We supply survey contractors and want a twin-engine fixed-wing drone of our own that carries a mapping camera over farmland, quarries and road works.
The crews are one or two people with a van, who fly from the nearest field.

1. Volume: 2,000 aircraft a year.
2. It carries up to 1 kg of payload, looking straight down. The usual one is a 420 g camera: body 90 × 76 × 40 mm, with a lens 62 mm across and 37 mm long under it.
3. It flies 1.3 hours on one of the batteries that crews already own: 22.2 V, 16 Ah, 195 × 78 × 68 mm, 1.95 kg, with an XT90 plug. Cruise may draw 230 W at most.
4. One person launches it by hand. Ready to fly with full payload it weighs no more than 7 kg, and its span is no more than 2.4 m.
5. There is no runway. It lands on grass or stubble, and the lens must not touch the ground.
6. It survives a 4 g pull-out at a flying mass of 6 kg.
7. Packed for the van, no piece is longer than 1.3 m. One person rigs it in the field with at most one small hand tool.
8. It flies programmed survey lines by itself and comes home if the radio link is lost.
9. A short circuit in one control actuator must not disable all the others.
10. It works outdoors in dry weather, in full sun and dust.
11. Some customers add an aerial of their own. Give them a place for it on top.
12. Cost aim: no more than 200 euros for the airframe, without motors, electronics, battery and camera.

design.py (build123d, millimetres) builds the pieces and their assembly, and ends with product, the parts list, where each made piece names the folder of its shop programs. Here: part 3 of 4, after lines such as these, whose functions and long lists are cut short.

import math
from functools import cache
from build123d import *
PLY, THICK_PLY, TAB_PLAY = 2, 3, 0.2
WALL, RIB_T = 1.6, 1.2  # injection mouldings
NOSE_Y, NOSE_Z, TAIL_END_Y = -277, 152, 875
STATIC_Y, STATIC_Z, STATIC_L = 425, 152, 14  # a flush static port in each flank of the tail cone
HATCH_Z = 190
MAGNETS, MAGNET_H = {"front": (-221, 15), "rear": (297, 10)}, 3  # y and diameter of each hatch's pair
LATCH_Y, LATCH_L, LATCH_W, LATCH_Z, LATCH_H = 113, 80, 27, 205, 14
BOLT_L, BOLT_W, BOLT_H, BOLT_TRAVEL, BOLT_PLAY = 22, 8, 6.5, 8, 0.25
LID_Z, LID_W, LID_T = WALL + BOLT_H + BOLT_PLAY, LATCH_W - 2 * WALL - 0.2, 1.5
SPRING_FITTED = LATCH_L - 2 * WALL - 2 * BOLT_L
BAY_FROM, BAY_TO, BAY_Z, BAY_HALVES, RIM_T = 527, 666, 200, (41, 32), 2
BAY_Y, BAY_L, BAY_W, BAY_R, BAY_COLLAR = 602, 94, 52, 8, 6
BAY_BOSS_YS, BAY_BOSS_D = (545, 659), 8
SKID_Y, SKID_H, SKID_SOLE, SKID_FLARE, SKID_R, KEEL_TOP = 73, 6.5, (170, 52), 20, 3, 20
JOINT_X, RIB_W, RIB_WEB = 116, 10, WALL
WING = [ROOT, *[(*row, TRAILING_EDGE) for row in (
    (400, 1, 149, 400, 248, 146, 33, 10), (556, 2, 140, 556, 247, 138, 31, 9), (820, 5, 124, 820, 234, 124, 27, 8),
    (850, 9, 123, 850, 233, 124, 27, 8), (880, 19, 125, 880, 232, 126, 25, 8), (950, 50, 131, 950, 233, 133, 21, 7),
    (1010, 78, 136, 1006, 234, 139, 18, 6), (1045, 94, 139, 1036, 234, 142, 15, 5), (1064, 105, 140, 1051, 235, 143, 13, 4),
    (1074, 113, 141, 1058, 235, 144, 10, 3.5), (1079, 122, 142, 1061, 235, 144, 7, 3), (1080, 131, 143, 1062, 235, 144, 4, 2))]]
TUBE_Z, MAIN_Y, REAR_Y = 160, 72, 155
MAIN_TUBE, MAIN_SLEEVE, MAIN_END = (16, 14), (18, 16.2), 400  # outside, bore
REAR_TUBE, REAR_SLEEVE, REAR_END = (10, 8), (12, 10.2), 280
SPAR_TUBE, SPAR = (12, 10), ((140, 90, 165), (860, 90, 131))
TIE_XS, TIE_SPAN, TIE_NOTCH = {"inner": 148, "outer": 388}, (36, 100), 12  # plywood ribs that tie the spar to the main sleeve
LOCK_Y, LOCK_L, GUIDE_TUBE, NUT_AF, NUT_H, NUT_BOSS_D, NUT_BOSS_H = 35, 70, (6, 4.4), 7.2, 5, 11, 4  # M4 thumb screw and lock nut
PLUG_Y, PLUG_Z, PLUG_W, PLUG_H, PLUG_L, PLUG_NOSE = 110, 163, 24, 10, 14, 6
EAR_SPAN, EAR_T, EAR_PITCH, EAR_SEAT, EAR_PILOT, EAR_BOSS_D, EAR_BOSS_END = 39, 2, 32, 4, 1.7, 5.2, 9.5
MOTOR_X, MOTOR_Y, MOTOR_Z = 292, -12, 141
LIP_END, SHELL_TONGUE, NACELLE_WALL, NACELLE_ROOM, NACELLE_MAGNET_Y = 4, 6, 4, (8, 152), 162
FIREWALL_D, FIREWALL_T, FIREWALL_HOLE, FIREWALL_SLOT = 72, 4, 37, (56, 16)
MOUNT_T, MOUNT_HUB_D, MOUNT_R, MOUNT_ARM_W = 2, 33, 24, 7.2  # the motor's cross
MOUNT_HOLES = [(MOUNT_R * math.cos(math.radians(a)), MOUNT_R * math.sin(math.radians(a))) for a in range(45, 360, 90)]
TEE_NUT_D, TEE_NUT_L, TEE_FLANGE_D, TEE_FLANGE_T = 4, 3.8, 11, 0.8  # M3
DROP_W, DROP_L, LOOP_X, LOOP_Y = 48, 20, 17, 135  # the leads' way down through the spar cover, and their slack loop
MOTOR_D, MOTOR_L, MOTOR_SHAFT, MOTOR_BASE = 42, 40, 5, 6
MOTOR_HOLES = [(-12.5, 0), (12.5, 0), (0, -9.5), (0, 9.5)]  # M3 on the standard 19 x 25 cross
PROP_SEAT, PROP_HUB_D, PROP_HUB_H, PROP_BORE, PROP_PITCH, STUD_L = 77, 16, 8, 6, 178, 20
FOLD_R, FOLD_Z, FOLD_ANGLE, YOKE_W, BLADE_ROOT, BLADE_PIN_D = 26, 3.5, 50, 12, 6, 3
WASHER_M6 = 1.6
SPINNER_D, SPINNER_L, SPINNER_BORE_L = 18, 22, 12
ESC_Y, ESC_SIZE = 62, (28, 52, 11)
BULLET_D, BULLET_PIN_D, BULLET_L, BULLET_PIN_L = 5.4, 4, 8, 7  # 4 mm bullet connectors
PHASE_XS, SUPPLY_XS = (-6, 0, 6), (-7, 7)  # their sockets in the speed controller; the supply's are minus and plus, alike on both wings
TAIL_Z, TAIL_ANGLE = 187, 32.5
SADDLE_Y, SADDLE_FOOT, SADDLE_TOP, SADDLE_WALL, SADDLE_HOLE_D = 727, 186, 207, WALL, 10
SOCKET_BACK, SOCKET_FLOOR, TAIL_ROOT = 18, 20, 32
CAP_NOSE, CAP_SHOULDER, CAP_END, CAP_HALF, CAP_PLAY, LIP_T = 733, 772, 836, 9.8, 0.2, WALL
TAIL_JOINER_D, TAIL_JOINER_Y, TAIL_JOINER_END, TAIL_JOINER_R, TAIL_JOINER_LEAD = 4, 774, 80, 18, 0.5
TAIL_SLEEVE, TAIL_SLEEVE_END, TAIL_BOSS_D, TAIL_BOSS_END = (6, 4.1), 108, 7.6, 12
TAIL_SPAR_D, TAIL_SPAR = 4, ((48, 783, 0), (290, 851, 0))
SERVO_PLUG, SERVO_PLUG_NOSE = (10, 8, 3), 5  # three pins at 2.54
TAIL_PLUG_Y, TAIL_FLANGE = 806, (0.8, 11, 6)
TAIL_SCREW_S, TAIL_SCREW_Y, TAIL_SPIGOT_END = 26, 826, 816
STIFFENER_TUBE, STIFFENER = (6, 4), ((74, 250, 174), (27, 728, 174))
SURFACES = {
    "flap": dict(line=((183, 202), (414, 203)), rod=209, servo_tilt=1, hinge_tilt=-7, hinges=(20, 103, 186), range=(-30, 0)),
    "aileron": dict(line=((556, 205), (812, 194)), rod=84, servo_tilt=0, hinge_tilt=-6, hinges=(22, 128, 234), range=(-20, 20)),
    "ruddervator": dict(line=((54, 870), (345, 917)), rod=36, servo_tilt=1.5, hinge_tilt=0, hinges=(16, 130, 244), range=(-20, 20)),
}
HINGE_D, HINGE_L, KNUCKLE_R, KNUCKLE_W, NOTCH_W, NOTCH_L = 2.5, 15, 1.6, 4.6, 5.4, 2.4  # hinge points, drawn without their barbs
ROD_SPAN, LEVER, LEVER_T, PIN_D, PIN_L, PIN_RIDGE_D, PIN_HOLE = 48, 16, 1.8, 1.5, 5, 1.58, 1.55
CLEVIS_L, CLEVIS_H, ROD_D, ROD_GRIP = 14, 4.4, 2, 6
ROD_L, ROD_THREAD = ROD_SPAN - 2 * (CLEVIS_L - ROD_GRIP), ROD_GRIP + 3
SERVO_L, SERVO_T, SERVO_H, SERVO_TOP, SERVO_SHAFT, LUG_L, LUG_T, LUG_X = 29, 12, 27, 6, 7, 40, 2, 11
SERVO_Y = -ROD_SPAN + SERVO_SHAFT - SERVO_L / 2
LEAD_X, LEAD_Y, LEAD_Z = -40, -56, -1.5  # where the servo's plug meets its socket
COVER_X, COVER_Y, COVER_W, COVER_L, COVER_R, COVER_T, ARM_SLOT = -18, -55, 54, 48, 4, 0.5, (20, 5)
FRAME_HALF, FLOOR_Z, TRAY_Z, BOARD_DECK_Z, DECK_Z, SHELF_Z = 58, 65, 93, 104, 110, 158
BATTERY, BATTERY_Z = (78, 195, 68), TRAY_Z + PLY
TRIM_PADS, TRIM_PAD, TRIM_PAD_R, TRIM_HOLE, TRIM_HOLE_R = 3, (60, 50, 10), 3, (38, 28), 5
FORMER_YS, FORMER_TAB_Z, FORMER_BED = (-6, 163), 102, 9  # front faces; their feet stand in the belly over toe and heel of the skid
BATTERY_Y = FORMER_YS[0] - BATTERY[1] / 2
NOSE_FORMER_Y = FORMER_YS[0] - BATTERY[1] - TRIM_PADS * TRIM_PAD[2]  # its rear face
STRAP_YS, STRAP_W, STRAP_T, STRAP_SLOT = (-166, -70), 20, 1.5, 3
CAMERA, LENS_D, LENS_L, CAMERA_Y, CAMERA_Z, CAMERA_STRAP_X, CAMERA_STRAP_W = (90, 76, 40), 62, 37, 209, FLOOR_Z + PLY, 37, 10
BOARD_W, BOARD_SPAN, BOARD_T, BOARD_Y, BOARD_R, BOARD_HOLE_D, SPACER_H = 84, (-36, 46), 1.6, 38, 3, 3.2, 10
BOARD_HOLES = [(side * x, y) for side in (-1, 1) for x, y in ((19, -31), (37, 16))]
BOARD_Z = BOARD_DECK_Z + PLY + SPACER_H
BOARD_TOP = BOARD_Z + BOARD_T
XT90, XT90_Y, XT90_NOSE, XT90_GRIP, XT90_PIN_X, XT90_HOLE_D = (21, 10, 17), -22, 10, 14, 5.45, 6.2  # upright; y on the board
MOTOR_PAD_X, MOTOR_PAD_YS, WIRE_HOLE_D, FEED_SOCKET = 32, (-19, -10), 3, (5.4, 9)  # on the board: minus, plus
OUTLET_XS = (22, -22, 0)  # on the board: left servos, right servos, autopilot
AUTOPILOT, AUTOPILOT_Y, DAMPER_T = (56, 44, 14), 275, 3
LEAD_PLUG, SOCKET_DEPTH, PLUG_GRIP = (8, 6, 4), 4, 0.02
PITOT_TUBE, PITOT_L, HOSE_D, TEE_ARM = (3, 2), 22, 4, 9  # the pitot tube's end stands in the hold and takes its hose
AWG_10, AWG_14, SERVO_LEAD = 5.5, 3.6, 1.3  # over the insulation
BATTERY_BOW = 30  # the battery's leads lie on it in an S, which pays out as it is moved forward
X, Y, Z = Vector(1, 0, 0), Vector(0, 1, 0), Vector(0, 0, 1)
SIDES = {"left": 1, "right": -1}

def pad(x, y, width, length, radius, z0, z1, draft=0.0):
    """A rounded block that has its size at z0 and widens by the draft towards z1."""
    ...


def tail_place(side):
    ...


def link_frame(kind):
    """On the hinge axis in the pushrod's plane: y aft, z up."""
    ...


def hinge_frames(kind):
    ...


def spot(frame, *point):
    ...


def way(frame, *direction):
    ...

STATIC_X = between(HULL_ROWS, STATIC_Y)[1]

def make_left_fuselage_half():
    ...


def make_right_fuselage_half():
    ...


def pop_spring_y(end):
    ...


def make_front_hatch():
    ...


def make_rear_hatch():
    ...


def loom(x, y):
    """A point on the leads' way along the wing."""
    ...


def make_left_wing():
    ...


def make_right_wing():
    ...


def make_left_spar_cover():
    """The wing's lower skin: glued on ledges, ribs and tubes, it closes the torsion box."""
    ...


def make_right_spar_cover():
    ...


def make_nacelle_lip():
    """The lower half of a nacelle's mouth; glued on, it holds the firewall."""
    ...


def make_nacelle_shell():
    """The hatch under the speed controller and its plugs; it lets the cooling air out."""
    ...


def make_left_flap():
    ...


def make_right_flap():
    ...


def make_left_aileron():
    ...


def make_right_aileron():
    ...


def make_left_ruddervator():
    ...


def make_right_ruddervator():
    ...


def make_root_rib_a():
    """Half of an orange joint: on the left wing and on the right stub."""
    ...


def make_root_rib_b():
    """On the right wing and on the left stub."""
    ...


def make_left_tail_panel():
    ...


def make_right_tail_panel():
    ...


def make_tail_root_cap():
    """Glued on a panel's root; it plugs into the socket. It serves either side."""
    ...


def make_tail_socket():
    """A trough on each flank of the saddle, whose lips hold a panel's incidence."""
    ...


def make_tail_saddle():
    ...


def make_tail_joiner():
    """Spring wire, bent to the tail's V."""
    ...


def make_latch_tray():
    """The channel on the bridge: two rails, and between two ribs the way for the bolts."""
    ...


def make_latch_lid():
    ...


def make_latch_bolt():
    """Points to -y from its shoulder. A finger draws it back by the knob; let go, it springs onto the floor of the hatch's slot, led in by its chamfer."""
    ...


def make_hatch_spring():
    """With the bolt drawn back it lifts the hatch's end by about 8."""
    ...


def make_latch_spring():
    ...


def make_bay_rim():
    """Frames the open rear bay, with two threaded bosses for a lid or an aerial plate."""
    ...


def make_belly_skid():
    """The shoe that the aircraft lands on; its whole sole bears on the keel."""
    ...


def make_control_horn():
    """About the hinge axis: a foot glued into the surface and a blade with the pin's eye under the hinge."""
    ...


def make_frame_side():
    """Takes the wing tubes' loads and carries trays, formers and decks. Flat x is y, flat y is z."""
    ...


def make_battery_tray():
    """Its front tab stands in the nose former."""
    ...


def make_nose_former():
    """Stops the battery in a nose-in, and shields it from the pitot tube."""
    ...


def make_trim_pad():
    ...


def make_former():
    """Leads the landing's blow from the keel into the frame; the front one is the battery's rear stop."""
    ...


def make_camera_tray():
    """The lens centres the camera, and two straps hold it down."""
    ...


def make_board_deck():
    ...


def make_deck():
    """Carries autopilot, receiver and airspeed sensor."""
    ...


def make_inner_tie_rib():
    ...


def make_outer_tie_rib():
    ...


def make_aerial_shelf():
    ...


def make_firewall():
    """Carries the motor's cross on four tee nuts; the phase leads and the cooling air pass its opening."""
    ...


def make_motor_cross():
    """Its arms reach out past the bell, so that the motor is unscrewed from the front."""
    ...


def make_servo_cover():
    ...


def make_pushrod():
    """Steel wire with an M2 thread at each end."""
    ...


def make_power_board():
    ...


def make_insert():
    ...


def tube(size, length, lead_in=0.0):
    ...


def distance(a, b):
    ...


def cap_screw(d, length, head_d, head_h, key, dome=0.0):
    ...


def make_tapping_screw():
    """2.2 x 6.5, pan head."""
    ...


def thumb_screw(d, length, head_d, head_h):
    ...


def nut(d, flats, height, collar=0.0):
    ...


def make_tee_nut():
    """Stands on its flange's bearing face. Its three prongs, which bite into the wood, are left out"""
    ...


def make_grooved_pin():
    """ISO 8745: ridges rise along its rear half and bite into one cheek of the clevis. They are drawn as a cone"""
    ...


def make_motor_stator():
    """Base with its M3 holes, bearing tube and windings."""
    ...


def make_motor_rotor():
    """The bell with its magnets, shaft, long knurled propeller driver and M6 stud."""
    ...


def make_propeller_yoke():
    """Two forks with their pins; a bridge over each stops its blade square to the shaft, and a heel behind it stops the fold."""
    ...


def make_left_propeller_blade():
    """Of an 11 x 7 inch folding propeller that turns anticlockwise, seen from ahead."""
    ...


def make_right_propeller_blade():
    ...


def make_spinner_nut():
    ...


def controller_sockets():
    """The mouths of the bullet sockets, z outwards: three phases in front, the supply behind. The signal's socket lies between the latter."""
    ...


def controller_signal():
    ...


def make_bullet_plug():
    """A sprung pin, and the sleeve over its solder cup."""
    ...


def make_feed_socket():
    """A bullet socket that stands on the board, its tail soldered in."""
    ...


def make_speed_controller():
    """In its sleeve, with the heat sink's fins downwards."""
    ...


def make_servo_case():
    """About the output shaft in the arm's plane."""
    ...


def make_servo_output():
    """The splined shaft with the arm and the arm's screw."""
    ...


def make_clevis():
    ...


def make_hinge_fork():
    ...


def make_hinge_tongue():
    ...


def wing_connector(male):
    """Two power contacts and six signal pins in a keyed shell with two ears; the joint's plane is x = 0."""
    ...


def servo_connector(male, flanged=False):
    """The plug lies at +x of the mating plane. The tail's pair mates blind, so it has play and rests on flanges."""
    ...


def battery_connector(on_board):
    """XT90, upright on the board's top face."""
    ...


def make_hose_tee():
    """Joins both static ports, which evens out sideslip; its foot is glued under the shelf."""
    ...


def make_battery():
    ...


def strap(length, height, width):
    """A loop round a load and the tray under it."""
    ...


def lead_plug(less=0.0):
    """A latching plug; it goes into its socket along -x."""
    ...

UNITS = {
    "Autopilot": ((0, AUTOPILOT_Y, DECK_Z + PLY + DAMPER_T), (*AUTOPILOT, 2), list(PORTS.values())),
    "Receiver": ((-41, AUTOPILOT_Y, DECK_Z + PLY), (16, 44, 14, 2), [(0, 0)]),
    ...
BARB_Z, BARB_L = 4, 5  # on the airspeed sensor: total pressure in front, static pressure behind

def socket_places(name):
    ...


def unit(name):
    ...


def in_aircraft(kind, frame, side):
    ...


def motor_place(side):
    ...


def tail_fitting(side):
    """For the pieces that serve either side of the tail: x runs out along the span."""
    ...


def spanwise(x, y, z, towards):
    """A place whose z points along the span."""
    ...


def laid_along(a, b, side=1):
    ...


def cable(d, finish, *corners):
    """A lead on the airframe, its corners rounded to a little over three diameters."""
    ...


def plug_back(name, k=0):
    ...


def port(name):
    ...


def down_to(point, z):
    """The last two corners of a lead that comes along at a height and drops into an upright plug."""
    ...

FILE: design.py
def side_cables(side):
    """One wing's and one tail panel's leads, and theirs in the fuselage."""
    def lead(d, finish, *corners):
        return cable(d, finish, *[(side * c[0], c[1], c[2]) for c in map(tuple, corners)])

    plug_x, socket_x, esc_z = JOINT_X + PLUG_L, JOINT_X - PLUG_L, MOTOR_Z - ESC_SIZE[2] / 2
    esc_front, esc_rear = (ESC_Y + end * ESC_SIZE[1] / 2 for end in (-1, 1))
    leads = []
    for finish, y, end, z, pad_y, x in (("black rubber", PLUG_Y - 6, 1, esc_z, MOTOR_PAD_YS[0], 40), ("red rubber", PLUG_Y - 2, -1, esc_z - 4.5, MOTOR_PAD_YS[1], 26)):
        down, back, feed = MOTOR_X + side * end * LOOP_X, MOTOR_X - side * end * SUPPLY_XS[1], Vector(MOTOR_PAD_X, BOARD_Y + pad_y, BOARD_TOP + FEED_SOCKET[1] + BULLET_L)
        leads.append(lead(AWG_14, finish, (socket_x, y, PLUG_Z), (x, y, PLUG_Z), (x, 86, 147), (x, 50, 147), *down_to(feed, 147)))
        leads.append(lead(AWG_14, finish, (plug_x, y, PLUG_Z), loom(down, y), (down, y, z), (down, LOOP_Y, z), (back, LOOP_Y, z), (back, esc_rear + BULLET_L, esc_z)))
    leads.append(lead(SERVO_LEAD, "white plastic", (plug_x, PLUG_Y + 2, PLUG_Z), loom(MOTOR_X, PLUG_Y + 2), (MOTOR_X, PLUG_Y + 2, esc_z + 4),
                      (MOTOR_X, LOOP_Y + 9, esc_z + 4), (MOTOR_X, LOOP_Y + 9, esc_z - 10), (MOTOR_X, PLUG_Y + 6, esc_z - 10), (MOTOR_X, PLUG_Y - 8, esc_z),
                      (MOTOR_X, esc_rear + LEAD_PLUG[0] - SOCKET_DEPTH, esc_z)))
    for k, finish in enumerate(("red rubber", "black rubber", "yellow rubber")):
        x0, x1, z, y = MOTOR_X + PHASE_XS[k], MOTOR_X + (k - 1) * AWG_14, MOTOR_Z - MOTOR_D / 2 - 1.5, esc_front - BULLET_L
        leads.append(lead(AWG_14, finish, (x0, y, esc_z), (x0, y - 7, esc_z), (x1, LIP_END, z), (x1, MOTOR_Y, z)))
    socket_back, tail = (LEAD_X, LEAD_Y - SERVO_PLUG[0], LEAD_Z), tail_place(1)
    for kind, y in (("flap", PLUG_Y + 7), ("aileron", PLUG_Y + 4.5)):
        frame = link_frame(kind)
        turn = spot(frame, LEAD_X, LEAD_Y - 18, LEAD_Z)
        knee = [loom(WING[1][0], y)] if turn.X > WING[1][0] else []
        leads.append(lead(SERVO_LEAD, "brown plastic", (plug_x, y, PLUG_Z), *knee, loom(turn.X, y), turn, spot(frame, *socket_back)))
    frame = tail * link_frame("ruddervator")
    leads.append(lead(SERVO_LEAD, "brown plastic", *(spot(tail, *c) for c in ((SOCKET_FLOOR + SERVO_PLUG[0], TAIL_PLUG_Y, -0.5), (41, TAIL_PLUG_Y, LEAD_Z), (51, 795.5, LEAD_Z))),
                      spot(frame, LEAD_X, LEAD_Y - 18.5, LEAD_Z), spot(frame, *socket_back)))
    for kind in SURFACES:  # the servo's own lead
        frame, turn_y = in_aircraft(kind, link_frame(kind), 1), LEAD_Y + 20
        corners = ((LEAD_X, LEAD_Y + SERVO_PLUG[0]), (LEAD_X, turn_y), (LEAD_X + 10.2, turn_y), (LEAD_X + 10.2, SERVO_Y + SERVO_L / 2))
        leads.append(lead(SERVO_LEAD, "brown plastic", *(spot(frame, x, y, LEAD_Z) for x, y in corners)))
    leads.append(lead(SERVO_LEAD, "brown plastic", spot(tail, SOCKET_FLOOR - SERVO_PLUG[0], TAIL_PLUG_Y, 0), spot(tail, 3, TAIL_PLUG_Y, 0), (2.5, TAIL_PLUG_Y - 12, 184),
                      (2.5, SADDLE_Y + 5, 181), (3, 660, SHELF_Z - 3), (3, 600, 143), *down_to(port("left tail"), 143)))
    # along the frame's side, clear of the camera's way up
    wing_port, rail_port, outlet = port("left wing"), port("left servos"), Vector(OUTLET_XS[0], BOARD_Y + BOARD_SPAN[1], BOARD_TOP + 3)
    leads.append(lead(3, "grey plastic", (socket_x, PLUG_Y + 5, PLUG_Z), (50, PLUG_Y + 5, PLUG_Z), (52, 142, 149), (52, wing_port.Y, 149), *down_to(wing_port, 149)))
    leads.append(lead(3, "red plastic", outlet, outlet + Y * 14, (52, 140, 143), (52, rail_port.Y, 143), *down_to(rail_port, 143)))
    return leads


def fuselage_cables():
    camera, gnss, radio, airspeed, switch, receiver = (plug_back(name) for name in ("Camera", "GNSS receiver", "Telemetry radio", "Airspeed sensor", "Safety switch", "Receiver"))
    plug_y, plug_z, top, front = BOARD_Y + XT90_Y, BOARD_TOP + XT90[2] + XT90_GRIP, BATTERY_Z + BATTERY[2], BATTERY_Y - BATTERY[1] / 2
    outlet = Vector(OUTLET_XS[2], BOARD_Y + BOARD_SPAN[1], BOARD_TOP + 2)
    total, static = (Vector(UNITS["Airspeed sensor"][0]) + Vector(0, end * (UNITS["Airspeed sensor"][1][1] / 2 + BARB_L), BARB_Z) for end in (-1, 1))
    return [
        *(cable(AWG_10, finish, (x, front + 8, top), (x, front + 24, top + 6), (x + BATTERY_BOW, -135, top + 6), (x - BATTERY_BOW, -85, top + 12),
                (x, -40, top + 22), (x, plug_y, top + 22), (x, plug_y, plug_z))
          for x, finish in ((-5.5, "red rubber"), (5.5, "black rubber"))),
        cable(3, "red plastic", outlet, outlet + Y * 30, (-48, 142, 136), (-48, 200, 155), (-48, port("supply").Y, 155), *down_to(port("supply"), 155)),
        cable(2.5, "black plastic", *down_to(camera, 150)[::-1], *down_to(port("camera"), 150)),
        cable(2.5, "black plastic", gnss, gnss - Y * 30, (port("GNSS").X, 312, 148), *down_to(port("GNSS"), 148)),
        cable(2.5, "black plastic", radio, radio - Y * 50, (-10, 470, 143), *down_to(port("telemetry"), 143)),
        cable(2, "black plastic", *down_to(airspeed, 141)[::-1], *down_to(port("airspeed"), 141)),
        cable(2, "black plastic", *down_to(receiver, 141)[::-1], *down_to(port("receiver"), 141)),
        cable(2, "black plastic", switch, switch - Y * 30, (switch.X, 470, 143), *down_to(port("switch"), 143)),
        cable(HOSE_D, "white rubber", (0, NOSE_Y + PITOT_L, NOSE_Z), (0, -242, NOSE_Z), (48, -240, NOSE_Z), (48, -100, 135), (52, 0, 128), (52, 222, 128),
              total - Y * 12, total),
        *(cable(HOSE_D, "white rubber", (side * (STATIC_X - STATIC_L), STATIC_Y, STATIC_Z), (side * TEE_ARM, STATIC_Y, STATIC_Z)) for side in (1, -1)),
        cable(HOSE_D, "white rubber", (0, STATIC_Y - TEE_ARM, STATIC_Z), (0, 400, STATIC_Z), (static.X, 360, STATIC_Z), static + Y * 22, static),
    ]


if __name__ == "__main__":
    both = list(SIDES.values())
    axes = [(hand, kind, side) for hand, side in SIDES.items() for kind in SURFACES]
    links = [(in_aircraft(kind, link_frame(kind), side), side) for _, kind, side in axes]
    hinges = [in_aircraft(kind, frame, side) for _, kind, side in axes for frame in hinge_frames(kind)]
    motors = [motor_place(side) for side in both]
    controllers = [Pos(side * MOTOR_X, ESC_Y, MOTOR_Z) for side in both]
    feeds = [Pos(side * MOTOR_PAD_X, BOARD_Y + y, BOARD_TOP) for side in both for y in MOTOR_PAD_YS]
    # each plug: the copy that it goes into, and its place
    plugs = [*((f"{name}-1", Pos(UNITS[name][0]) * place) for name in UNITS for place in socket_places(name)),
             *((f"Speed controller-{k}", place * controller_signal()) for k, place in enumerate(controllers, 1))]
    bullets = [*((f"Speed controller-{k}", place * socket) for k, place in enumerate(controllers, 1) for socket in controller_sockets()),
               *((f"Feed socket-{k}", place * Pos(0, 0, FEED_SOCKET[1])) for k, place in enumerate(feeds, 1))]
    servo_plugs = [frame * Plane((side * LEAD_X, LEAD_Y, LEAD_Z), x_dir=Y, z_dir=X).location for frame, side in links]
    at_servo, on_washer = Pos(0, -ROD_SPAN, 0), Pos(0, 0, PROP_SEAT + PROP_HUB_H + WASHER_M6)

    at_board = [Pos(x, BOARD_Y + y, 0) for x, y in BOARD_HOLES]
    latch = Pos(0, LATCH_Y, LATCH_Z)
    ahead_of = lambda y, z=0: Pos(0, y, z) * Plane.XZ.location

    foam = {
        "Left fuselage half": make_left_fuselage_half(), "Right fuselage half": make_right_fuselage_half(),
        "Front hatch": make_front_hatch(), "Rear hatch": make_rear_hatch(),
        "Left wing": make_left_wing(), "Right wing": make_right_wing(),
        "Left spar cover": make_left_spar_cover(), "Right spar cover": make_right_spar_cover(),
        "Nacelle lip": make_nacelle_lip(), "Nacelle shell": make_nacelle_shell(),
        "Left flap": make_left_flap(), "Right flap": make_right_flap(), "Left aileron": make_left_aileron(), "Right aileron": make_right_aileron(),
        "Left tail panel": make_left_tail_panel(), "Right tail panel": make_right_tail_panel(),
        "Left ruddervator": make_left_ruddervator(), "Right ruddervator": make_right_ruddervator(),
    }
    rib_a, rib_b, tail_socket, tail_cap = make_root_rib_a(), make_root_rib_b(), make_tail_socket(), make_tail_root_cap()
    bolt, horn, frame_side, firewall, cover, pushrod = make_latch_bolt(), make_control_horn(), make_frame_side(), make_firewall(), make_servo_cover(), make_pushrod()
    stator, rotor, spinner, controller = make_motor_stator(), make_motor_rotor(), make_spinner_nut(), make_speed_controller()
    servo_case, servo_output, clevis, fork, tongue = make_servo_case(), make_servo_output(), make_clevis(), make_hinge_fork(), make_hinge_tongue()
    short_screw, cross_screw, plug_screw = cap_screw(3, 6, 5.5, 3, 2.5), cap_screw(3, 8, 5.5, 3, 2.5), make_tapping_screw()
    tail_screw, wing_screw, wing_nut, rod_nut = cap_screw(3, 6, 5.7, 1.65, 2, 1.3), thumb_screw(4, LOCK_L, 20, 8), nut(4, 7, 3.2, NUT_H - 3.2), nut(ROD_D, 4, 1.6)
    prop_washer, spacer, yoke, right_blade = tube((12, 6.4), WASHER_M6), nut(3, 5.5, SPACER_H), make_propeller_yoke(), make_right_propeller_blade()
    insert, pin, cross, tee_nut = make_insert(), make_grooved_pin(), make_motor_cross(), make_tee_nut()
    inner_tie, outer_tie, former, trim_pad, hatch_spring = make_inner_tie_rib(), make_outer_tie_rib(), make_former(), make_trim_pad(), make_hatch_spring()
    front_magnet, rear_magnet = (tube((d, 0), MAGNET_H) for _, d in MAGNETS.values())
    main_sleeve, rear_sleeve = tube(MAIN_SLEEVE, MAIN_END - JOINT_X), tube(REAR_SLEEVE, REAR_END - JOINT_X)
    spar, stiffener, tail_spar = tube(SPAR_TUBE, distance(*SPAR)), tube(STIFFENER_TUBE, distance(*STIFFENER)), tube((TAIL_SPAR_D, 0), distance(*TAIL_SPAR))
    guide_l, tail_sleeve_l = JOINT_X - RIB_WEB - FRAME_HALF - PLY, TAIL_SLEEVE_END - SOCKET_FLOOR
    guide, tail_sleeve, static_port = tube(GUIDE_TUBE, guide_l), tube(TAIL_SLEEVE, tail_sleeve_l), tube(PITOT_TUBE, STATIC_L)
    wing_plug, wing_socket, tail_plug, tail_jack = wing_connector(True), wing_connector(False), servo_connector(True, True), servo_connector(False, True)
    servo_plug, servo_socket, plug, bullet_plug, feed_socket = servo_connector(True), servo_connector(False), lead_plug(), make_bullet_plug(), make_feed_socket()
    battery_strap, camera_strap = strap(BATTERY[0], BATTERY[2], STRAP_W), strap(*CAMERA[1:], CAMERA_STRAP_W)
    at_tie = lambda end, side: Plane.YZ.offset(TIE_XS[end] if side > 0 else -TIE_XS[end] - THICK_PLY).location
    under_tail = lambda side, n: tail_place(side) * Location((side * TAIL_SCREW_S, TAIL_SCREW_Y, -n), (180, 0, 0))

    assembly = Compound(children=[
        Location() * foam["Left fuselage half"],  # Left fuselage half-1
        Location() * foam["Right fuselage half"],  # Right fuselage half-1
        Location() * foam["Front hatch"],  # Front hatch-1
        Location() * foam["Rear hatch"],  # Rear hatch-1
        Location() * foam["Left wing"],  # Left wing-1
        Location() * foam["Right wing"],  # Right wing-1
        Location() * foam["Left spar cover"],  # Left spar cover-1
        Location() * foam["Right spar cover"],  # Right spar cover-1
        *[Pos(side * MOTOR_X, 0, MOTOR_Z) * foam["Nacelle lip"] for side in both],  # Nacelle lip
        *[Pos(side * MOTOR_X, 0, MOTOR_Z) * foam["Nacelle shell"] for side in both],  # Nacelle shell
        *[Pos(side * MOTOR_X, NACELLE_MAGNET_Y, z) * rear_magnet for side in both for z in (MOTOR_Z, MOTOR_Z - MAGNET_H)],  # Nacelle magnet
        Location() * foam["Left flap"],  # Left flap-1
        Location() * foam["Right flap"],  # Right flap-1
        Location() * foam["Left aileron"],  # Left aileron-1
        Location() * foam["Right aileron"],  # Right aileron-1
        tail_place(1) * foam["Left tail panel"],  # Left tail panel-1
        tail_place(-1) * foam["Right tail panel"],  # Right tail panel-1
        tail_place(1) * foam["Left ruddervator"],  # Left ruddervator-1
        tail_place(-1) * foam["Right ruddervator"],  # Right ruddervator-1
        *[Pos(side * JOINT_X, 0, 0) * rib_a for side in both],  # Root rib A
        *[Pos(side * JOINT_X, 0, 0) * rib_b for side in both],  # Root rib B
        Location() * make_tail_saddle(),  # Tail saddle-1
        *[tail_fitting(side) * tail_socket for side in both],  # Tail socket
        *[tail_fitting(side) * tail_cap for side in both],  # Tail root cap
        latch * make_latch_tray(),  # Latch tray-1
        latch * Pos(0, 0, LID_Z) * make_latch_lid(),  # Latch lid-1
        *[latch * Rot(0, 0, turn) * Pos(0, WALL - LATCH_L / 2, WALL) * bolt for turn in (0, 180)],  # Latch bolt
        latch * Location((0, SPRING_FITTED / 2, WALL + BOLT_H / 2), (90, 0, 0)) * make_latch_spring(),  # Latch spring-1
        Pos(0, BAY_Y, BAY_Z) * make_bay_rim(),  # Bay rim-1
        Pos(0, SKID_Y, 0) * make_belly_skid(),  # Belly skid-1
        *[Pos(0, pop_spring_y(end), HATCH_Z) * hatch_spring for end in MAGNETS],  # Hatch spring
        *[Plane.YZ.offset(x).location * frame_side for x in (FRAME_HALF, -FRAME_HALF - PLY)],  # Frame side
        Pos(0, 0, TRAY_Z) * make_battery_tray(),  # Battery tray-1
        Pos(0, 0, FLOOR_Z) * make_camera_tray(),  # Camera tray-1
        ahead_of(NOSE_FORMER_Y) * make_nose_former(),  # Nose former-1
        *[ahead_of(y + PLY) * former for y in FORMER_YS],  # Former
        Pos(0, 0, BOARD_DECK_Z) * make_board_deck(),  # Board deck-1
        Pos(0, 0, DECK_Z) * make_deck(),  # Deck-1
        Pos(0, 0, SHELF_Z) * make_aerial_shelf(),  # Aerial shelf-1
        *[at_tie("inner", side) * inner_tie for side in both],  # Inner tie rib
        *[at_tie("outer", side) * outer_tie for side in both],  # Outer tie rib
        *[Pos(0, MAGNETS["front"][0], z) * front_magnet for z in (HATCH_Z - MAGNET_H, HATCH_Z)],  # Front magnet
        *[Pos(0, MAGNETS["rear"][0], z) * rear_magnet for z in (HATCH_Z - MAGNET_H, HATCH_Z)],  # Rear magnet
        *[place * insert for place in (*(under_tail(side, CAP_HALF - 0.1) for side in both), *(Pos(0, y, BAY_Z + RIM_T) for y in BAY_BOSS_YS))],  # Insert
        *[under_tail(side, CAP_HALF + CAP_PLAY + LIP_T - 0.07) * tail_screw for side in both],  # Tail screw, nylon patch
        spanwise(-JOINT_X, MAIN_Y, TUBE_Z, 1) * tube(MAIN_SLEEVE, 2 * JOINT_X, 0.4),  # Main centre sleeve-1
        spanwise(-JOINT_X, REAR_Y, TUBE_Z, 1) * tube(REAR_SLEEVE, 2 * JOINT_X, 0.4),  # Rear centre sleeve-1
        spanwise(0.5 - MAIN_END, MAIN_Y, TUBE_Z, 1) * tube(MAIN_TUBE, 2 * MAIN_END - 1, 0.6),  # Main joiner-1
        spanwise(0.5 - REAR_END, REAR_Y, TUBE_Z, 1) * tube(REAR_TUBE, 2 * REAR_END - 1, 0.6),  # Rear joiner-1
        *[spanwise(side * JOINT_X, MAIN_Y, TUBE_Z, side) * main_sleeve for side in both],  # Main wing sleeve
        *[spanwise(side * JOINT_X, REAR_Y, TUBE_Z, side) * rear_sleeve for side in both],  # Rear wing sleeve
        *[laid_along(*SPAR, side) * spar for side in both],  # Outer spar
        *[laid_along(*STIFFENER, side) * stiffener for side in both],  # Fuselage stiffener
        *[tail_place(side) * laid_along(*TAIL_SPAR, side) * tail_spar for side in both],  # Tail spar
        Pos(0, TAIL_JOINER_Y, TAIL_Z) * make_tail_joiner(),  # Tail joiner-1
        *[tail_fitting(side) * spanwise(SOCKET_FLOOR, TAIL_JOINER_Y, 0, 1) * tail_sleeve for side in both],  # Tail sleeve
        *[spanwise(side * (FRAME_HALF + PLY), LOCK_Y, TUBE_Z, side) * guide for side in both],  # Screw guide
        *[spanwise(side * FRAME_HALF, LOCK_Y, TUBE_Z, -side) * wing_screw for side in both],  # Wing thumb screw
        *[spanwise(side * (JOINT_X + RIB_WEB), LOCK_Y, TUBE_Z, side) * wing_nut for side in both],  # Wing nut
        *[Location((side * JOINT_X, PLUG_Y, PLUG_Z), (0, 90 - side * 90, 0)) * wing_plug for side in both],  # Wing plug
        *[Location((side * JOINT_X, PLUG_Y, PLUG_Z), (0, 90 + side * 90, 0)) * wing_socket for side in both],  # Wing socket
        *[spanwise(side * (JOINT_X + out * (EAR_SEAT - EAR_T)), PLUG_Y + end * EAR_PITCH / 2, PLUG_Z, -side * out) * plug_screw
          for side in both for out in (1, -1) for end in (1, -1)],  # Connector screw
        *[tail_fitting(side) * Pos(SOCKET_FLOOR, TAIL_PLUG_Y, 0) * tail_plug for side in both],  # Tail lead plug
        *[tail_fitting(side) * Pos(SOCKET_FLOOR, TAIL_PLUG_Y, 0) * tail_jack for side in both],  # Tail lead socket
        *[motor * Pos(0, 0, -MOUNT_T - FIREWALL_T) * firewall for motor in motors],  # Firewall
        *[motor * Pos(*hole, -MOUNT_T - FIREWALL_T) * tee_nut for motor in motors for hole in MOUNT_HOLES],  # Tee nut
        *[motor * Pos(0, 0, -MOUNT_T) * cross for motor in motors],  # Motor cross
        *[motor * Pos(*hole) * cross_screw for motor in motors for hole in MOUNT_HOLES],  # Cross screw, thread lock
        motors[0] * stator,  # CCW motor stator-1
        motors[1] * stator,  # CW motor stator-1
        motors[0] * rotor,  # CCW motor rotor-1
        motors[1] * rotor,  # CW motor rotor-1
        *[motor * Location((*hole, -MOUNT_T), (180, 0, 0)) * short_screw for motor in motors for hole in MOTOR_HOLES],  # Motor screw, thread lock
        motors[0] * Pos(0, 0, PROP_SEAT) * yoke,  # Left propeller yoke-1
        *[motors[0] * Location((0, 0, PROP_SEAT), (0, 0, turn)) * make_left_propeller_blade() for turn in (0, 180)],  # Left propeller blade
        motors[1] * Pos(0, 0, PROP_SEAT) * yoke,  # Right propeller yoke-1
        *[motors[1] * Location((0, 0, PROP_SEAT), (0, 0, turn)) * right_blade for turn in (180, 0)],  # Right propeller blade
        *[motor * Pos(0, 0, PROP_SEAT + PROP_HUB_H) * prop_washer for motor in motors],  # Hub washer
        motors[0] * on_washer * spinner,  # CCW spinner nut-1
        motors[1] * on_washer * spinner,  # CW spinner nut-1
        *[place * controller for place in controllers],  # Speed controller
        *[frame * at_servo * Rot(0, 90 - side * 90, 0) * servo_case for frame, side in links],  # Servo case
        *[frame * at_servo * Rot(0, 0, 90 - side * 90) * servo_output for frame, side in links],  # Servo output
        *[frame * Location((0, 0, -SERVO_T / 2 - COVER_T * (side > 0)), (0, 90 - side * 90, 0)) * cover for frame, side in links],  # Servo cover
        *[place * servo_plug for place in servo_plugs],  # Servo plug
        *[place * servo_socket for place in servo_plugs],  # Servo socket
        *[frame * horn for frame, _ in links],  # Control horn
        *[frame * Location((0, ROD_GRIP - CLEVIS_L, -LEVER), (90, 0, 0)) * pushrod for frame, _ in links],  # Pushrod
        *[frame * Location((0, y, -LEVER), (0, 0, turn)) * clevis for frame, _ in links for y, turn in ((-ROD_SPAN, 0), (0, 180))],  # Clevis
        *[frame * Location((0, y, -LEVER), (turn, 0, 0)) * rod_nut for frame, _ in links for y, turn in ((CLEVIS_L - ROD_SPAN, -90), (-CLEVIS_L, 90))],  # Clevis lock nut
        *[frame * spanwise(-side * PIN_L / 2, y, -LEVER, side) * pin for frame, side in links for y in (-ROD_SPAN, 0)],  # Clevis pin
        *[frame * fork for frame in hinges],  # Hinge fork
        *[frame * tongue for frame in hinges],  # Hinge tongue
        Pos(0, BOARD_Y, BOARD_Z) * make_power_board(),  # Power board-1
        *[place * Pos(0, 0, BOARD_DECK_Z + PLY) * spacer for place in at_board],  # Board spacer
        *[place * seat * short_screw for seat in (Pos(0, 0, BOARD_TOP), Location((0, 0, BOARD_DECK_Z), (180, 0, 0))) for place in at_board],  # Board screw, thread lock
        *[place * feed_socket for place in feeds],  # Feed socket
        Pos(0, BOARD_Y + XT90_Y, BOARD_TOP) * battery_connector(True),  # Battery socket-1
        Pos(0, BOARD_Y + XT90_Y, BOARD_TOP) * battery_connector(False),  # Battery plug-1
        Pos(0, BATTERY_Y, BATTERY_Z) * make_battery(),  # Battery-1
        *[ahead_of(NOSE_FORMER_Y + (k + 1) * TRIM_PAD[2], BATTERY_Z + TRIM_PAD[1] / 2) * trim_pad for k in range(TRIM_PADS)],  # Trim pad
        *[Pos(0, y, TRAY_Z) * battery_strap for y in STRAP_YS],  # Battery strap
        Pos(0, AUTOPILOT_Y, DECK_Z + PLY) * pad(0, 0, *AUTOPILOT[:2], 2, 0, DAMPER_T),  # Damping pad-1
        Pos(UNITS["Autopilot"][0]) * unit("Autopilot"),  # Autopilot-1
        Pos(UNITS["Receiver"][0]) * unit("Receiver"),  # Receiver-1
        Pos(UNITS["Safety switch"][0]) * unit("Safety switch"),  # Safety switch-1
        Pos(UNITS["GNSS receiver"][0]) * unit("GNSS receiver"),  # GNSS receiver-1
        Pos(UNITS["Telemetry radio"][0]) * unit("Telemetry radio"),  # Telemetry radio-1
        Pos(UNITS["Airspeed sensor"][0]) * unit("Airspeed sensor"),  # Airspeed sensor-1
        Pos(UNITS["Camera"][0]) * unit("Camera"),  # Camera-1
        *[Location((side * CAMERA_STRAP_X, CAMERA_Y, FLOOR_Z), (0, 0, 90)) * camera_strap for side in both],  # Camera strap
        Location((0, NOSE_Y, NOSE_Z), (-90, 0, 0)) * tube(PITOT_TUBE, PITOT_L),  # Pitot tube-1
        *[spanwise(side * STATIC_X, STATIC_Y, STATIC_Z, -side) * static_port for side in both],  # Static port
        Pos(0, STATIC_Y, STATIC_Z) * make_hose_tee(),  # Hose tee-1
        *[place * bullet_plug for _, place in bullets],  # Bullet plug
        *[place * plug for _, place in plugs],  # Lead plug
    ])

    # ------------------------------------------------------------ pieces
    def made(name, material, finish, **more):
        return {name: {"folder": name.lower().replace(" ", "_"), "material": material, "finish": finish, **more}}

    def bought(name, what, material, finish, grams, **more):
        return {name: {"bought": what, "material": material, "finish": finish, "grams": grams, **more}}

    def carbon(name, size, length):
        what = f"carbon tube {size[0]} x {size[1]}" if size[1] else f"carbon rod {size[0]}"
        return bought(name, f"{what}, {length:.0f} long", "carbon fibre", "#1a1a1c plastic", round(1.55e-3 * math.pi / 4 * (size[0] ** 2 - size[1] ** 2) * length, 1))

    def thread(male, d, pitch, start, end):
        return {"male": male, "d": d, "pitch": pitch, "from": list(start), "to": list(end)}

    BLACK, ORANGE = "#23262f plastic", "#f47a1f plastic"
    MOTOR = "brushless outrunner motor 3520, 460 rpm/V, 22.2 V 600 W, two ball bearings, sensorless, long propeller driver"
    SERVO = "servo 20 g with potentiometer, metal gears 300:1, ball bearing and arm, 5 V, 0.35 N m"
    HINGE = "pinned nylon hinge point 2.5 x 30"
    pieces = {}
    for name in foam:
        skin = "#2b303e" if "fuselage" in name or "hatch" in name else "#3a4056" if "tail" in name or "rudder" in name else "#585776"
        pieces |= made(name, "foam", f"{skin} plastic")
    for turning, hand in (("CCW", "right-hand"), ("CW", "left-hand")):  # each propeller's drag tightens its nut
        pieces |= bought(f"{turning} motor stator", f"{MOTOR}, {hand} M6 stud", "aluminium 6061-T6", "copper", 125,
                         threads=[thread(False, 3, 0.5, (*hole, 0), (*hole, MOTOR_BASE)) for hole in MOTOR_HOLES])
        pieces |= bought(f"{turning} motor rotor", f"{MOTOR}, {hand} M6 stud", "aluminium 6061-T6", "black", 101,
                         threads=[thread(True, PROP_BORE, 1, (0, 0, PROP_SEAT + STUD_L), (0, 0, PROP_SEAT + 6))])
        pieces |= bought(f"{turning} spinner nut", f"spinner nut M6, {hand} thread, {SPINNER_D} across", "aluminium 6061-T6", "black", 7,
                         threads=[thread(False, PROP_BORE, 1, (0, 0, 0), (0, 0, SPINNER_BORE_L))])
    for hand, turning in (("Left", "CCW"), ("Right", "CW")):
        pieces |= bought(f"{hand} propeller yoke", f"folding propeller 11 x 7 with fold stops, {turning}", "aluminium 6061-T6", "black", 14)
        pieces |= bought(f"{hand} propeller blade", f"folding propeller 11 x 7 with fold stops, {turning}", "PA6-GF30", "black plastic", 7)
    for name in ("Tail saddle", "Tail socket", "Tail root cap", "Latch tray", "Bay rim", "Belly skid"):
        pieces |= made(name, "ASA", BLACK)
    for name in ("Frame side", "Battery tray", "Camera tray", "Nose former", "Former", "Board deck", "Deck", "Inner tie rib", "Outer tie rib"):
        pieces |= made(name, "plywood", "birch")
    for entry in (
        made("Root rib A", "ASA", ORANGE), made("Root rib B", "ASA", ORANGE), made("Latch lid", "ASA", BLACK), made("Latch bolt", "acetal (POM)", "black plastic"),
        made("Control horn", "PA6", "black plastic"), made("Servo cover", "ASA", BLACK), made("Trim pad", "foam", "grey"),
        made("Hatch spring", "stainless steel 304", "stainless steel"), made("Tail joiner", "stainless spring steel 301", "stainless steel"),
        made("Aerial shelf", "plywood", "black paint"), made("Firewall", "plywood", "black paint"), made("Motor cross", "aluminium 5052-H32", "black"),
        made("Latch spring", "stainless steel 304", "stainless steel"), made("Power board", "FR4", "green"),
        made("Pushrod", "stainless steel 304", "stainless steel",
             threads=[thread(True, ROD_D, 0.4, (0, 0, 0), (0, 0, ROD_THREAD)), thread(True, ROD_D, 0.4, (0, 0, ROD_L), (0, 0, ROD_L - ROD_THREAD))]),
        carbon("Main centre sleeve", MAIN_SLEEVE, 2 * JOINT_X), carbon("Rear centre sleeve", REAR_SLEEVE, 2 * JOINT_X),
        carbon("Main joiner", MAIN_TUBE, 2 * MAIN_END - 1), carbon("Rear joiner", REAR_TUBE, 2 * REAR_END - 1),
        carbon("Main wing sleeve", MAIN_SLEEVE, MAIN_END - JOINT_X), carbon("Rear wing sleeve", REAR_SLEEVE, REAR_END - JOINT_X),
        carbon("Outer spar", SPAR_TUBE, distance(*SPAR)), carbon("Fuselage stiffener", STIFFENER_TUBE, distance(*STIFFENER)),
        carbon("Tail spar", (TAIL_SPAR_D, 0), distance(*TAIL_SPAR)), carbon("Tail sleeve", TAIL_SLEEVE, tail_sleeve_l), carbon("Screw guide", GUIDE_TUBE, guide_l),
        {name: {"bought": size} for name, size in (
            ("Front magnet", "MAGNET 15x3"), ("Rear magnet", "MAGNET 10x3"), ("Insert", "INSERT M3x4"), ("Tail screw, nylon patch", "ISO7380 M3x6"),
            ("Wing nut", "ISO10511 M4"), ("Motor screw, thread lock", "ISO4762 M3x6"), ("Cross screw, thread lock", "ISO4762 M3x8"), ("Hub washer", "ISO7089 M6"),
            ("Clevis lock nut", "ISO4032 M2"), ("Board screw, thread lock", "ISO4762 M3x6"), ("Connector screw", "TAPPING 2.2x6.5"), ("Nacelle magnet", "MAGNET 10x3"))},
        bought("Wing thumb screw", "knurled thumb screw M4 x 70", "stainless steel 304", "black", 11, threads=[thread(True, 4, 0.7, (0, 0, 0), (0, 0, -LOCK_L))]),
        bought("Wing plug", "keyed plug, 2 x 40 A and 6 signal pins, with two ears", "PA6", "black plastic", 6),
        bought("Wing socket", "keyed socket, 2 x 40 A and 6 signal pins, with two ears", "PA6", "black plastic", 6),
        bought("Tail lead plug", "flanged servo plug, 3 pins, 3 A", "PA6", "black plastic", 0.5), bought("Tail lead socket", "flanged servo socket, 3 pins, 3 A", "PA6", "black plastic", 0.5),
        bought("Servo plug", "servo plug, 3 pins, 3 A", "PA6", "black plastic", 0.3), bought("Servo socket", "servo socket, 3 pins, 3 A", "PA6", "black plastic", 0.3),
        bought("Bullet plug", "4 mm bullet plug, 60 A, sleeved", "brass C360", "black rubber", 0.9), bought("Feed socket", "4 mm bullet socket for boards, 60 A, sleeved", "brass C360", "black rubber", 1),
        bought("Speed controller", "brushless speed controller 6S 50 A with brake, heat sink and bullet sockets", "aluminium 6061-T6", "blue plastic", 48),
        bought("Servo case", SERVO, "PA6", "black plastic", 18), bought("Servo output", SERVO, "PA6-GF30", "black plastic", 2),
        bought("Clevis", "clevis M2", "PA6", "black plastic", 0.3, threads=[thread(False, ROD_D, 0.4, (0, CLEVIS_L, 0), (0, 7, 0))]),
        bought("Hinge fork", HINGE, "PA6", "black plastic", 0.15), bought("Hinge tongue", HINGE, "PA6", "black plastic", 0.1),
        bought("Board spacer", "tapped hexagon spacer M3 x 10", "aluminium 6061-T6", "black", 0.5, threads=[thread(False, 3, 0.5, (0, 0, SPACER_H), (0, 0, 0))]),
        bought("Tee nut", "pronged tee nut M3", "mild steel S235", "zinc steel", 0.8, threads=[thread(False, 3, 0.5, (0, 0, TEE_NUT_L), (0, 0, -TEE_FLANGE_T))]),
        bought("Clevis pin", "grooved pin ISO 8745 1.5 x 5", "stainless steel 303", "stainless steel", 0.07),
        bought("Battery socket", "XT90 upright board connector, 90 A", "PA6", "yellow plastic", 9), bought("Battery plug", "XT90-S anti-spark plug, 90 A", "PA6", "yellow plastic", 9),
        bought("Battery", "lithium polymer battery 6S 22.2 V 16 Ah with protection board and thermistor", "PVC", "#2f5fa8 plastic", 1950),
        bought("Battery strap", "hook-and-loop strap 20 x 350", "fabric", "red", 7), bought("Camera strap", "hook-and-loop strap 10 x 300", "fabric", "black", 3),
        bought("Damping pad", "self-adhesive damping foam 3 mm", "foam", "grey", 2),
        bought("Autopilot", "autopilot with gyros, accelerometers, barometer and two servo rails, 5 V 2 W", "ABS", "dark grey plastic", 45),
        bought("Receiver", "2.4 GHz control receiver with inner aerials, 5 V 0.5 W", "ABS", "black plastic", 12),
        bought("Safety switch", "safety push button", "ABS", "black plastic", 3),
        bought("GNSS receiver", "GNSS receiver with compass, 5 V 0.5 W", "ABS", "black plastic", 32),
        bought("Telemetry radio", "915 MHz telemetry radio with inner aerial, 5 V 1 W", "ABS", "black plastic", 24),
        bought("Airspeed sensor", "differential pressure sensor with total and static barbs, 5 V", "ABS", "black plastic", 4),
        bought("Camera", "full-frame mapping camera with 35 mm lens, screw-on protective filter and its own cell", "aluminium 6061-T6", "dark grey paint", 420),
        bought("Pitot tube", f"pitot tube 3 x {PITOT_L}", "aluminium 6061-T6", "black", 0.2), bought("Static port", "flush static port 3 x 14", "aluminium 6061-T6", "black", 0.2),
        bought("Hose tee", "hose tee 3 mm with foot", "PA6", "white plastic", 0.4), bought("Lead plug", "keyed latching lead plug", "PA6", "white plastic", 0.3),
    ):
        pieces |= entry

    # ------------------------------------------------------------ bodies, joins, joints and the order of assembly
    def put(names, source=None, travel=0, **more):
        names = [names] if isinstance(names, str) else list(names)
        return {"put": names, **({"from": list(source), "travel": travel} if source is not None else {}), **more}

    def group(name, *steps):
        return {"group": name, "steps": list(steps)}

    def numbers(name, ks):
        return [f"{name}-{k}" for k in ks]

    def glued(base, *others):
        joins.extend([other, base, "glue"] for other in others)

    def hinge(name, on, moves, frame, point, axis, **more):
        joints.append({"name": name, "type": "hinge", "on": on, "moves": moves, "at": list(spot(frame, *point)), "axis": list(way(frame, *axis)), **more})

    def plug_steps(*names):
        """Plugs all leads into these copies."""
        return [*(put(f"Lead plug-{k}", way(place, 1, 0, 0), SOCKET_DEPTH + 1) for k, (name, place) in enumerate(plugs, 1) if name in names),
                *(put(f"Bullet plug-{k}", way(place, 0, 0, 1), BULLET_PIN_L + 1) for k, (name, place) in enumerate(bullets, 1) if name in names)]

    # wings, tail panels, hatches, battery and camera come off by hand or with one screw, but count to the frame
    bodies, joins, joints, loops, drives, fitting = {"frame": []}, [], [], [], [], {}
    halves = ["Left fuselage half-1", "Right fuselage half-1"]
    for k, ((hand, kind, side), (frame, _)) in enumerate(zip(axes, links), 1):
        name, panel = f"{hand} {kind}", f"{hand.title()} {'tail panel' if kind == 'ruddervator' else 'wing'}-1"
        part, points, ends = f"{name.capitalize()}-1", range(3 * k - 2, 3 * k + 1), (2 * k - 1, 2 * k)
        down, aft, travel = way(frame, 0, 0, -1), way(hinges[3 * k - 1], 0, 1, 0), list(SURFACES[kind]["range"])
        bodies[name] = [part, f"Control horn-{k}", *numbers("Hinge tongue", points)]
        bodies[f"{name} servo arm"] = [f"Servo output-{k}"]
        bodies[f"{name} rod"] = [f"Pushrod-{k}", *numbers("Clevis", ends), *numbers("Clevis pin", ends), *numbers("Clevis lock nut", ends)]
        glued(part, *bodies[name][1:])
        glued(panel, f"Servo case-{k}", f"Servo socket-{k}", f"Servo cover-{k}", *numbers("Hinge fork", points))  # servo, socket and cover with a contact glue that can be peeled
        glued(f"Servo case-{k}", f"Servo cover-{k}")
        joins += [[f"Clevis pin-{n}", f"Clevis-{n}", "press"] for n in ends] + [[f"Servo plug-{k}", f"Servo socket-{k}", "press"]]
        hinge(name, "frame", name, frame, (0, 0, 0), (1, 0, 0), range=travel)
        hinge(f"{name} servo", "frame", f"{name} servo arm", frame, (0, -ROD_SPAN, 0), (1, 0, 0))
        hinge(f"{name} clevis", name, f"{name} rod", frame, (0, 0, -LEVER), (1, 0, 0))
        loops.append({"between": [f"{name} rod", f"{name} servo arm"], "at": list(spot(frame, 0, -ROD_SPAN, -LEVER)), "axis": list(way(frame, 1, 0, 0))})
        drives.append({"joint": name, "by": [f"Servo case-{k}", f"Servo output-{k}"], "rated": 0.3, "peak": 0.35, "speed": 400, "brake": False})
        fitting[name] = [
            *(put([f"Hinge fork-{n}", f"Hinge tongue-{n}"], aft, HINGE_L + 2) for n in points), put(part, aft, 60), put(f"Control horn-{k}", down, 15),
            put([f"Servo case-{k}", f"Servo output-{k}"], down, 25), put(f"Servo socket-{k}", down, 25),
            put(f"Servo plug-{k}", path=[list(way(frame, 0, SERVO_PLUG_NOSE + 1, 0)), list(down * 25)]), put(f"Servo cover-{k}", down, 20),
            group(f"{name} rod", put(f"Pushrod-{k}"),
                  *(put(f"{fitted}-{n}", way(frame, 0, end, 0), ROD_THREAD) for n, end in zip(ends, (-1, 1)) for fitted in ("Clevis lock nut", "Clevis"))),
            put(f"@{name} rod", down, 12), put(numbers("Clevis pin", ends), way(frame, side, 0, 0), PIN_L + 1)]

    wings, sockets, tails, stubs, finishing = [], [], [], [], []

    for k, (hand, side) in enumerate(SIDES.items(), 1):
        Hand, out, span, under = hand.title(), X * side, way(tail_fitting(side), 1, 0, 0), way(tail_place(side), 0, 0, -1)
        wing, spar_cover, panel, half, four = f"{Hand} wing-1", f"{Hand} spar cover-1", f"{Hand} tail panel-1", halves[k - 1], range(4 * k - 3, 4 * k + 1)
        wing_rib, stub_rib = (f"Root rib {letter}-{k}" for letter in "AB"[::side])
        main, rear, outer, ties = f"Main wing sleeve-{k}", f"Rear wing sleeve-{k}", f"Outer spar-{k}", [f"Inner tie rib-{k}", f"Outer tie rib-{k}"]
        blades, magnets, ear_screws = numbers(f"{Hand} propeller blade", (1, 2)), numbers("Nacelle magnet", (2 * k - 1, 2 * k)), numbers("Connector screw", four)
        *motor, spinner_nut = (f"{'CCW' if side > 0 else 'CW'} {name}-1" for name in ("motor stator", "motor rotor", "spinner nut"))
        bodies[f"{hand} propeller"] = [motor[1], f"{Hand} propeller yoke-1", f"Hub washer-{k}", spinner_nut]
        hinge(f"{hand} propeller", "frame", f"{hand} propeller", motors[k - 1], (0, 0, PROP_SEAT), (0, 0, side))
        for n, end in ((1, 1), (2, -1)):  # turning holds the blades open; one that stops upright folds back from the ground
            bodies[f"{hand} blade {n}"] = [blades[n - 1]]
            hinge(f"{hand} blade {n}", f"{hand} propeller", f"{hand} blade {n}", motors[k - 1], (end * FOLD_R, 0, PROP_SEAT + FOLD_Z), (0, end, 0),
                  range=[0, FOLD_ANGLE], holds_by="load")
        # the peak is what 25 A give; no holding brake: the speed controller stops the propeller by shorting the phases
        drives.append({"joint": f"{hand} propeller", "by": motor, "rated": 0.4, "peak": 0.5, "speed": 57000, "brake": False})
        glued(wing, main, rear, outer, *ties, spar_cover, wing_rib, f"Firewall-{k}", f"Nacelle lip-{k}")
        glued(main, *ties)
        glued(outer, *ties)
        glued(spar_cover, main, rear, outer, *ties, magnets[0], f"Speed controller-{k}")  # the controller by a tape that peels off
        glued(f"Nacelle shell-{k}", magnets[1])
        glued(wing_rib, f"Wing nut-{k}", main, rear)
        glued(f"Firewall-{k}", f"Nacelle lip-{k}", *numbers("Tee nut", four))
        glued(half, stub_rib, f"Frame side-{k}", f"Fuselage stiffener-{k}", f"Screw guide-{k}", f"Static port-{k}", "Aerial shelf-1", "Tail saddle-1", "Latch tray-1",
              "Bay rim-1", "Nose former-1", "Former-1", "Former-2", "Belly skid-1", "Pitot tube-1", "Front magnet-1", "Rear magnet-1", "Main centre sleeve-1",
              "Rear centre sleeve-1")
        glued(f"Frame side-{k}", "Battery tray-1", "Camera tray-1", "Board deck-1", "Deck-1", "Former-1", "Former-2", "Main centre sleeve-1", "Rear centre sleeve-1")
        glued(panel, f"Tail spar-{k}", f"Tail sleeve-{k}", f"Tail root cap-{k}")
        glued(f"Tail root cap-{k}", f"Tail lead plug-{k}", f"Tail sleeve-{k}")
        glued(f"Tail socket-{k}", "Tail saddle-1", "Tail joiner-1", f"Tail lead socket-{k}")
        joins += [[*magnets, "magnet"], [f"Insert-{k}", f"Tail root cap-{k}", "press"], [f"Insert-{k + 2}", "Bay rim-1", "press"]]  # inserts are knurled, and melted in
        # the straps are drawn as loops; they close by hook and loop
        joins += [[f"{load} strap-{k}", held, "tie"] for load in ("Battery", "Camera") for held in (f"{load}-1", f"{load} tray-1")]
        # the sleeves are glued with the joiners in them, which keeps them in line; that step is left out of the order
        wings += [
            group(f"{hand} firewall", put(f"Firewall-{k}"), put(numbers("Tee nut", four), Y, 8)),
            group(f"{hand} motor", put(f"Motor cross-{k}"), put(motor, -Y, 10), put(numbers("Motor screw, thread lock", four), Y, 10)),
            group(f"{hand} spar", put(main), put(ties[0], -out, 40), put(ties[1], out, 20), put(outer, way(laid_along(*SPAR, side), 0, 0, 1), 280)),
            group(f"{hand} spar cover", put(spar_cover), put(magnets[0], -Z, 10)), group(f"{hand} nacelle shell", put(f"Nacelle shell-{k}"), put(magnets[1], Z, 10)),
            group(f"{hand} wing rib", put(wing_rib), put(f"Wing nut-{k}", out, 20)),
            group(f"{hand} wing", put(wing), put(f"@{hand} spar", -Z, 50), put(rear, -Z, 40), put(f"@{hand} spar cover", -Z, 40), put(f"@{hand} wing rib", -out, 30),
                  put(f"Wing plug-{k}", -out, 20), put(ear_screws[:2], -out, 15), put(f"@{hand} firewall", -Z, 60), put(f"Nacelle lip-{k}", -Z, 50),
                  put(f"@{hand} motor", -Y, 50), put(numbers("Cross screw, thread lock", four), -Y, 50), put(f"Speed controller-{k}", -Z, 20),
                  *plug_steps(f"Speed controller-{k}"), put(f"@{hand} nacelle shell", path=[[0, SHELL_TONGUE + 1, 0], [0, 0, -50]]),
                  *fitting[f"{hand} flap"], *fitting[f"{hand} aileron"]),
            put(f"@{hand} wing", out, MAIN_END - JOINT_X + 10)]
        sockets += [put(f"Tail socket-{k}", span, TAIL_JOINER_END), put(f"Tail lead socket-{k}", span, 25)]
        tails += [
            group(f"{hand} tail cap", put(f"Tail root cap-{k}"), put(f"Insert-{k}", under, 6), put(f"Tail lead plug-{k}", -span, 15)),
            group(f"{hand} tail", put(panel), put([f"Tail spar-{k}", f"Tail sleeve-{k}"], under, 20), put(f"@{hand} tail cap", -span, 30), *fitting[f"{hand} ruddervator"]),
            put(f"@{hand} tail", span, TAIL_JOINER_END), put(f"Tail screw, nylon patch-{k}", under, 8)]
        stubs += [put(f"Screw guide-{k}", out, 60), put(stub_rib, out, 20), put(f"Wing socket-{k}", out, 20), put(ear_screws[2:], out, 15)]
        finishing += [put(f"Wing thumb screw-{k}", path=[list(-out * 88), list(Z * 90)]), put([f"{Hand} propeller yoke-1", *blades], -Y, 30),
                      put(f"Hub washer-{k}", -Y, 15), put(spinner_nut, -Y, 15)]

    hatches = []
    for k, (end, back) in enumerate((("front", 1), ("rear", -1)), 1):
        lid, magnets = f"{end.title()} hatch-1", numbers(f"{end.title()} magnet", (1, 2))
        bodies[f"{end} bolt"] = [f"Latch bolt-{k}"]
        joints.append({"name": f"{end} bolt", "type": "slide", "on": "frame", "moves": f"{end} bolt", "at": [0, LATCH_Y - back * LATCH_L / 4, LATCH_Z + 5],
                       "axis": [0, back, 0], "range": [0, BOLT_TRAVEL]})
        glued(lid, magnets[1], f"Hatch spring-{k}")
        joins.append([*magnets, "magnet"])
        hatches += [group(f"{end} hatch", put(lid), put([magnets[1], f"Hatch spring-{k}"], -Z, 15)),
                    put(f"@{end} hatch", Z, 45, aside={f"Latch bolt-{k}": [0, back * BOLT_TRAVEL, 0]})]

    glued(*halves)
    glued("Latch tray-1", "Latch lid-1")
    glued("Battery tray-1", "Nose former-1", "Former-1")
    glued("Former-1", "Board deck-1")
    glued("Former-2", "Camera tray-1")
    # pad and avionics sit on self-adhesive tape that peels off
    glued("Deck-1", "Damping pad-1", "Receiver-1", "Airspeed sensor-1")
    glued("Damping pad-1", "Autopilot-1")
    glued("Aerial shelf-1", "GNSS receiver-1", "Telemetry radio-1", "Safety switch-1", "Hose tee-1")
    corners, chocks = range(1, 5), numbers("Trim pad", range(1, TRIM_PADS + 1))
    # battery, bullet and servo plugs hold by their sprung contacts, and the lead plugs latch
    joins += [*([name, "Power board-1", "solder"] for name in ("Battery socket-1", *numbers("Feed socket", corners))), ["Battery plug-1", "Battery socket-1", "press"],
              *([f"{kind} plug-{k}", name, "press"] for kind, places in (("Lead", plugs), ("Bullet", bullets)) for k, (name, _) in enumerate(places, 1)),
              *([chock, "Battery tray-1", "rests"] for chock in chocks)]
    # through the hatches, from above; the wing sockets' leads are fed in through the stubs and plugged to the board
    electronics = [
        group("board", put("Power board-1"), put(["Battery socket-1", *numbers("Feed socket", corners)], Z, 10)),
        put("@board", path=[[0, 0, 10], [0, -40, 0], [0, 0, 110]]), put(numbers("Board screw, thread lock", corners), Z, 110),
        *(step for name, inward in (("Receiver-1", 20), ("Airspeed sensor-1", -20), ("Damping pad-1", 0), ("Autopilot-1", 0))
          for step in (put(name, path=[[0, 0, 1], [inward, -20, 0], [0, 0, 110]]), *plug_steps(name)))]
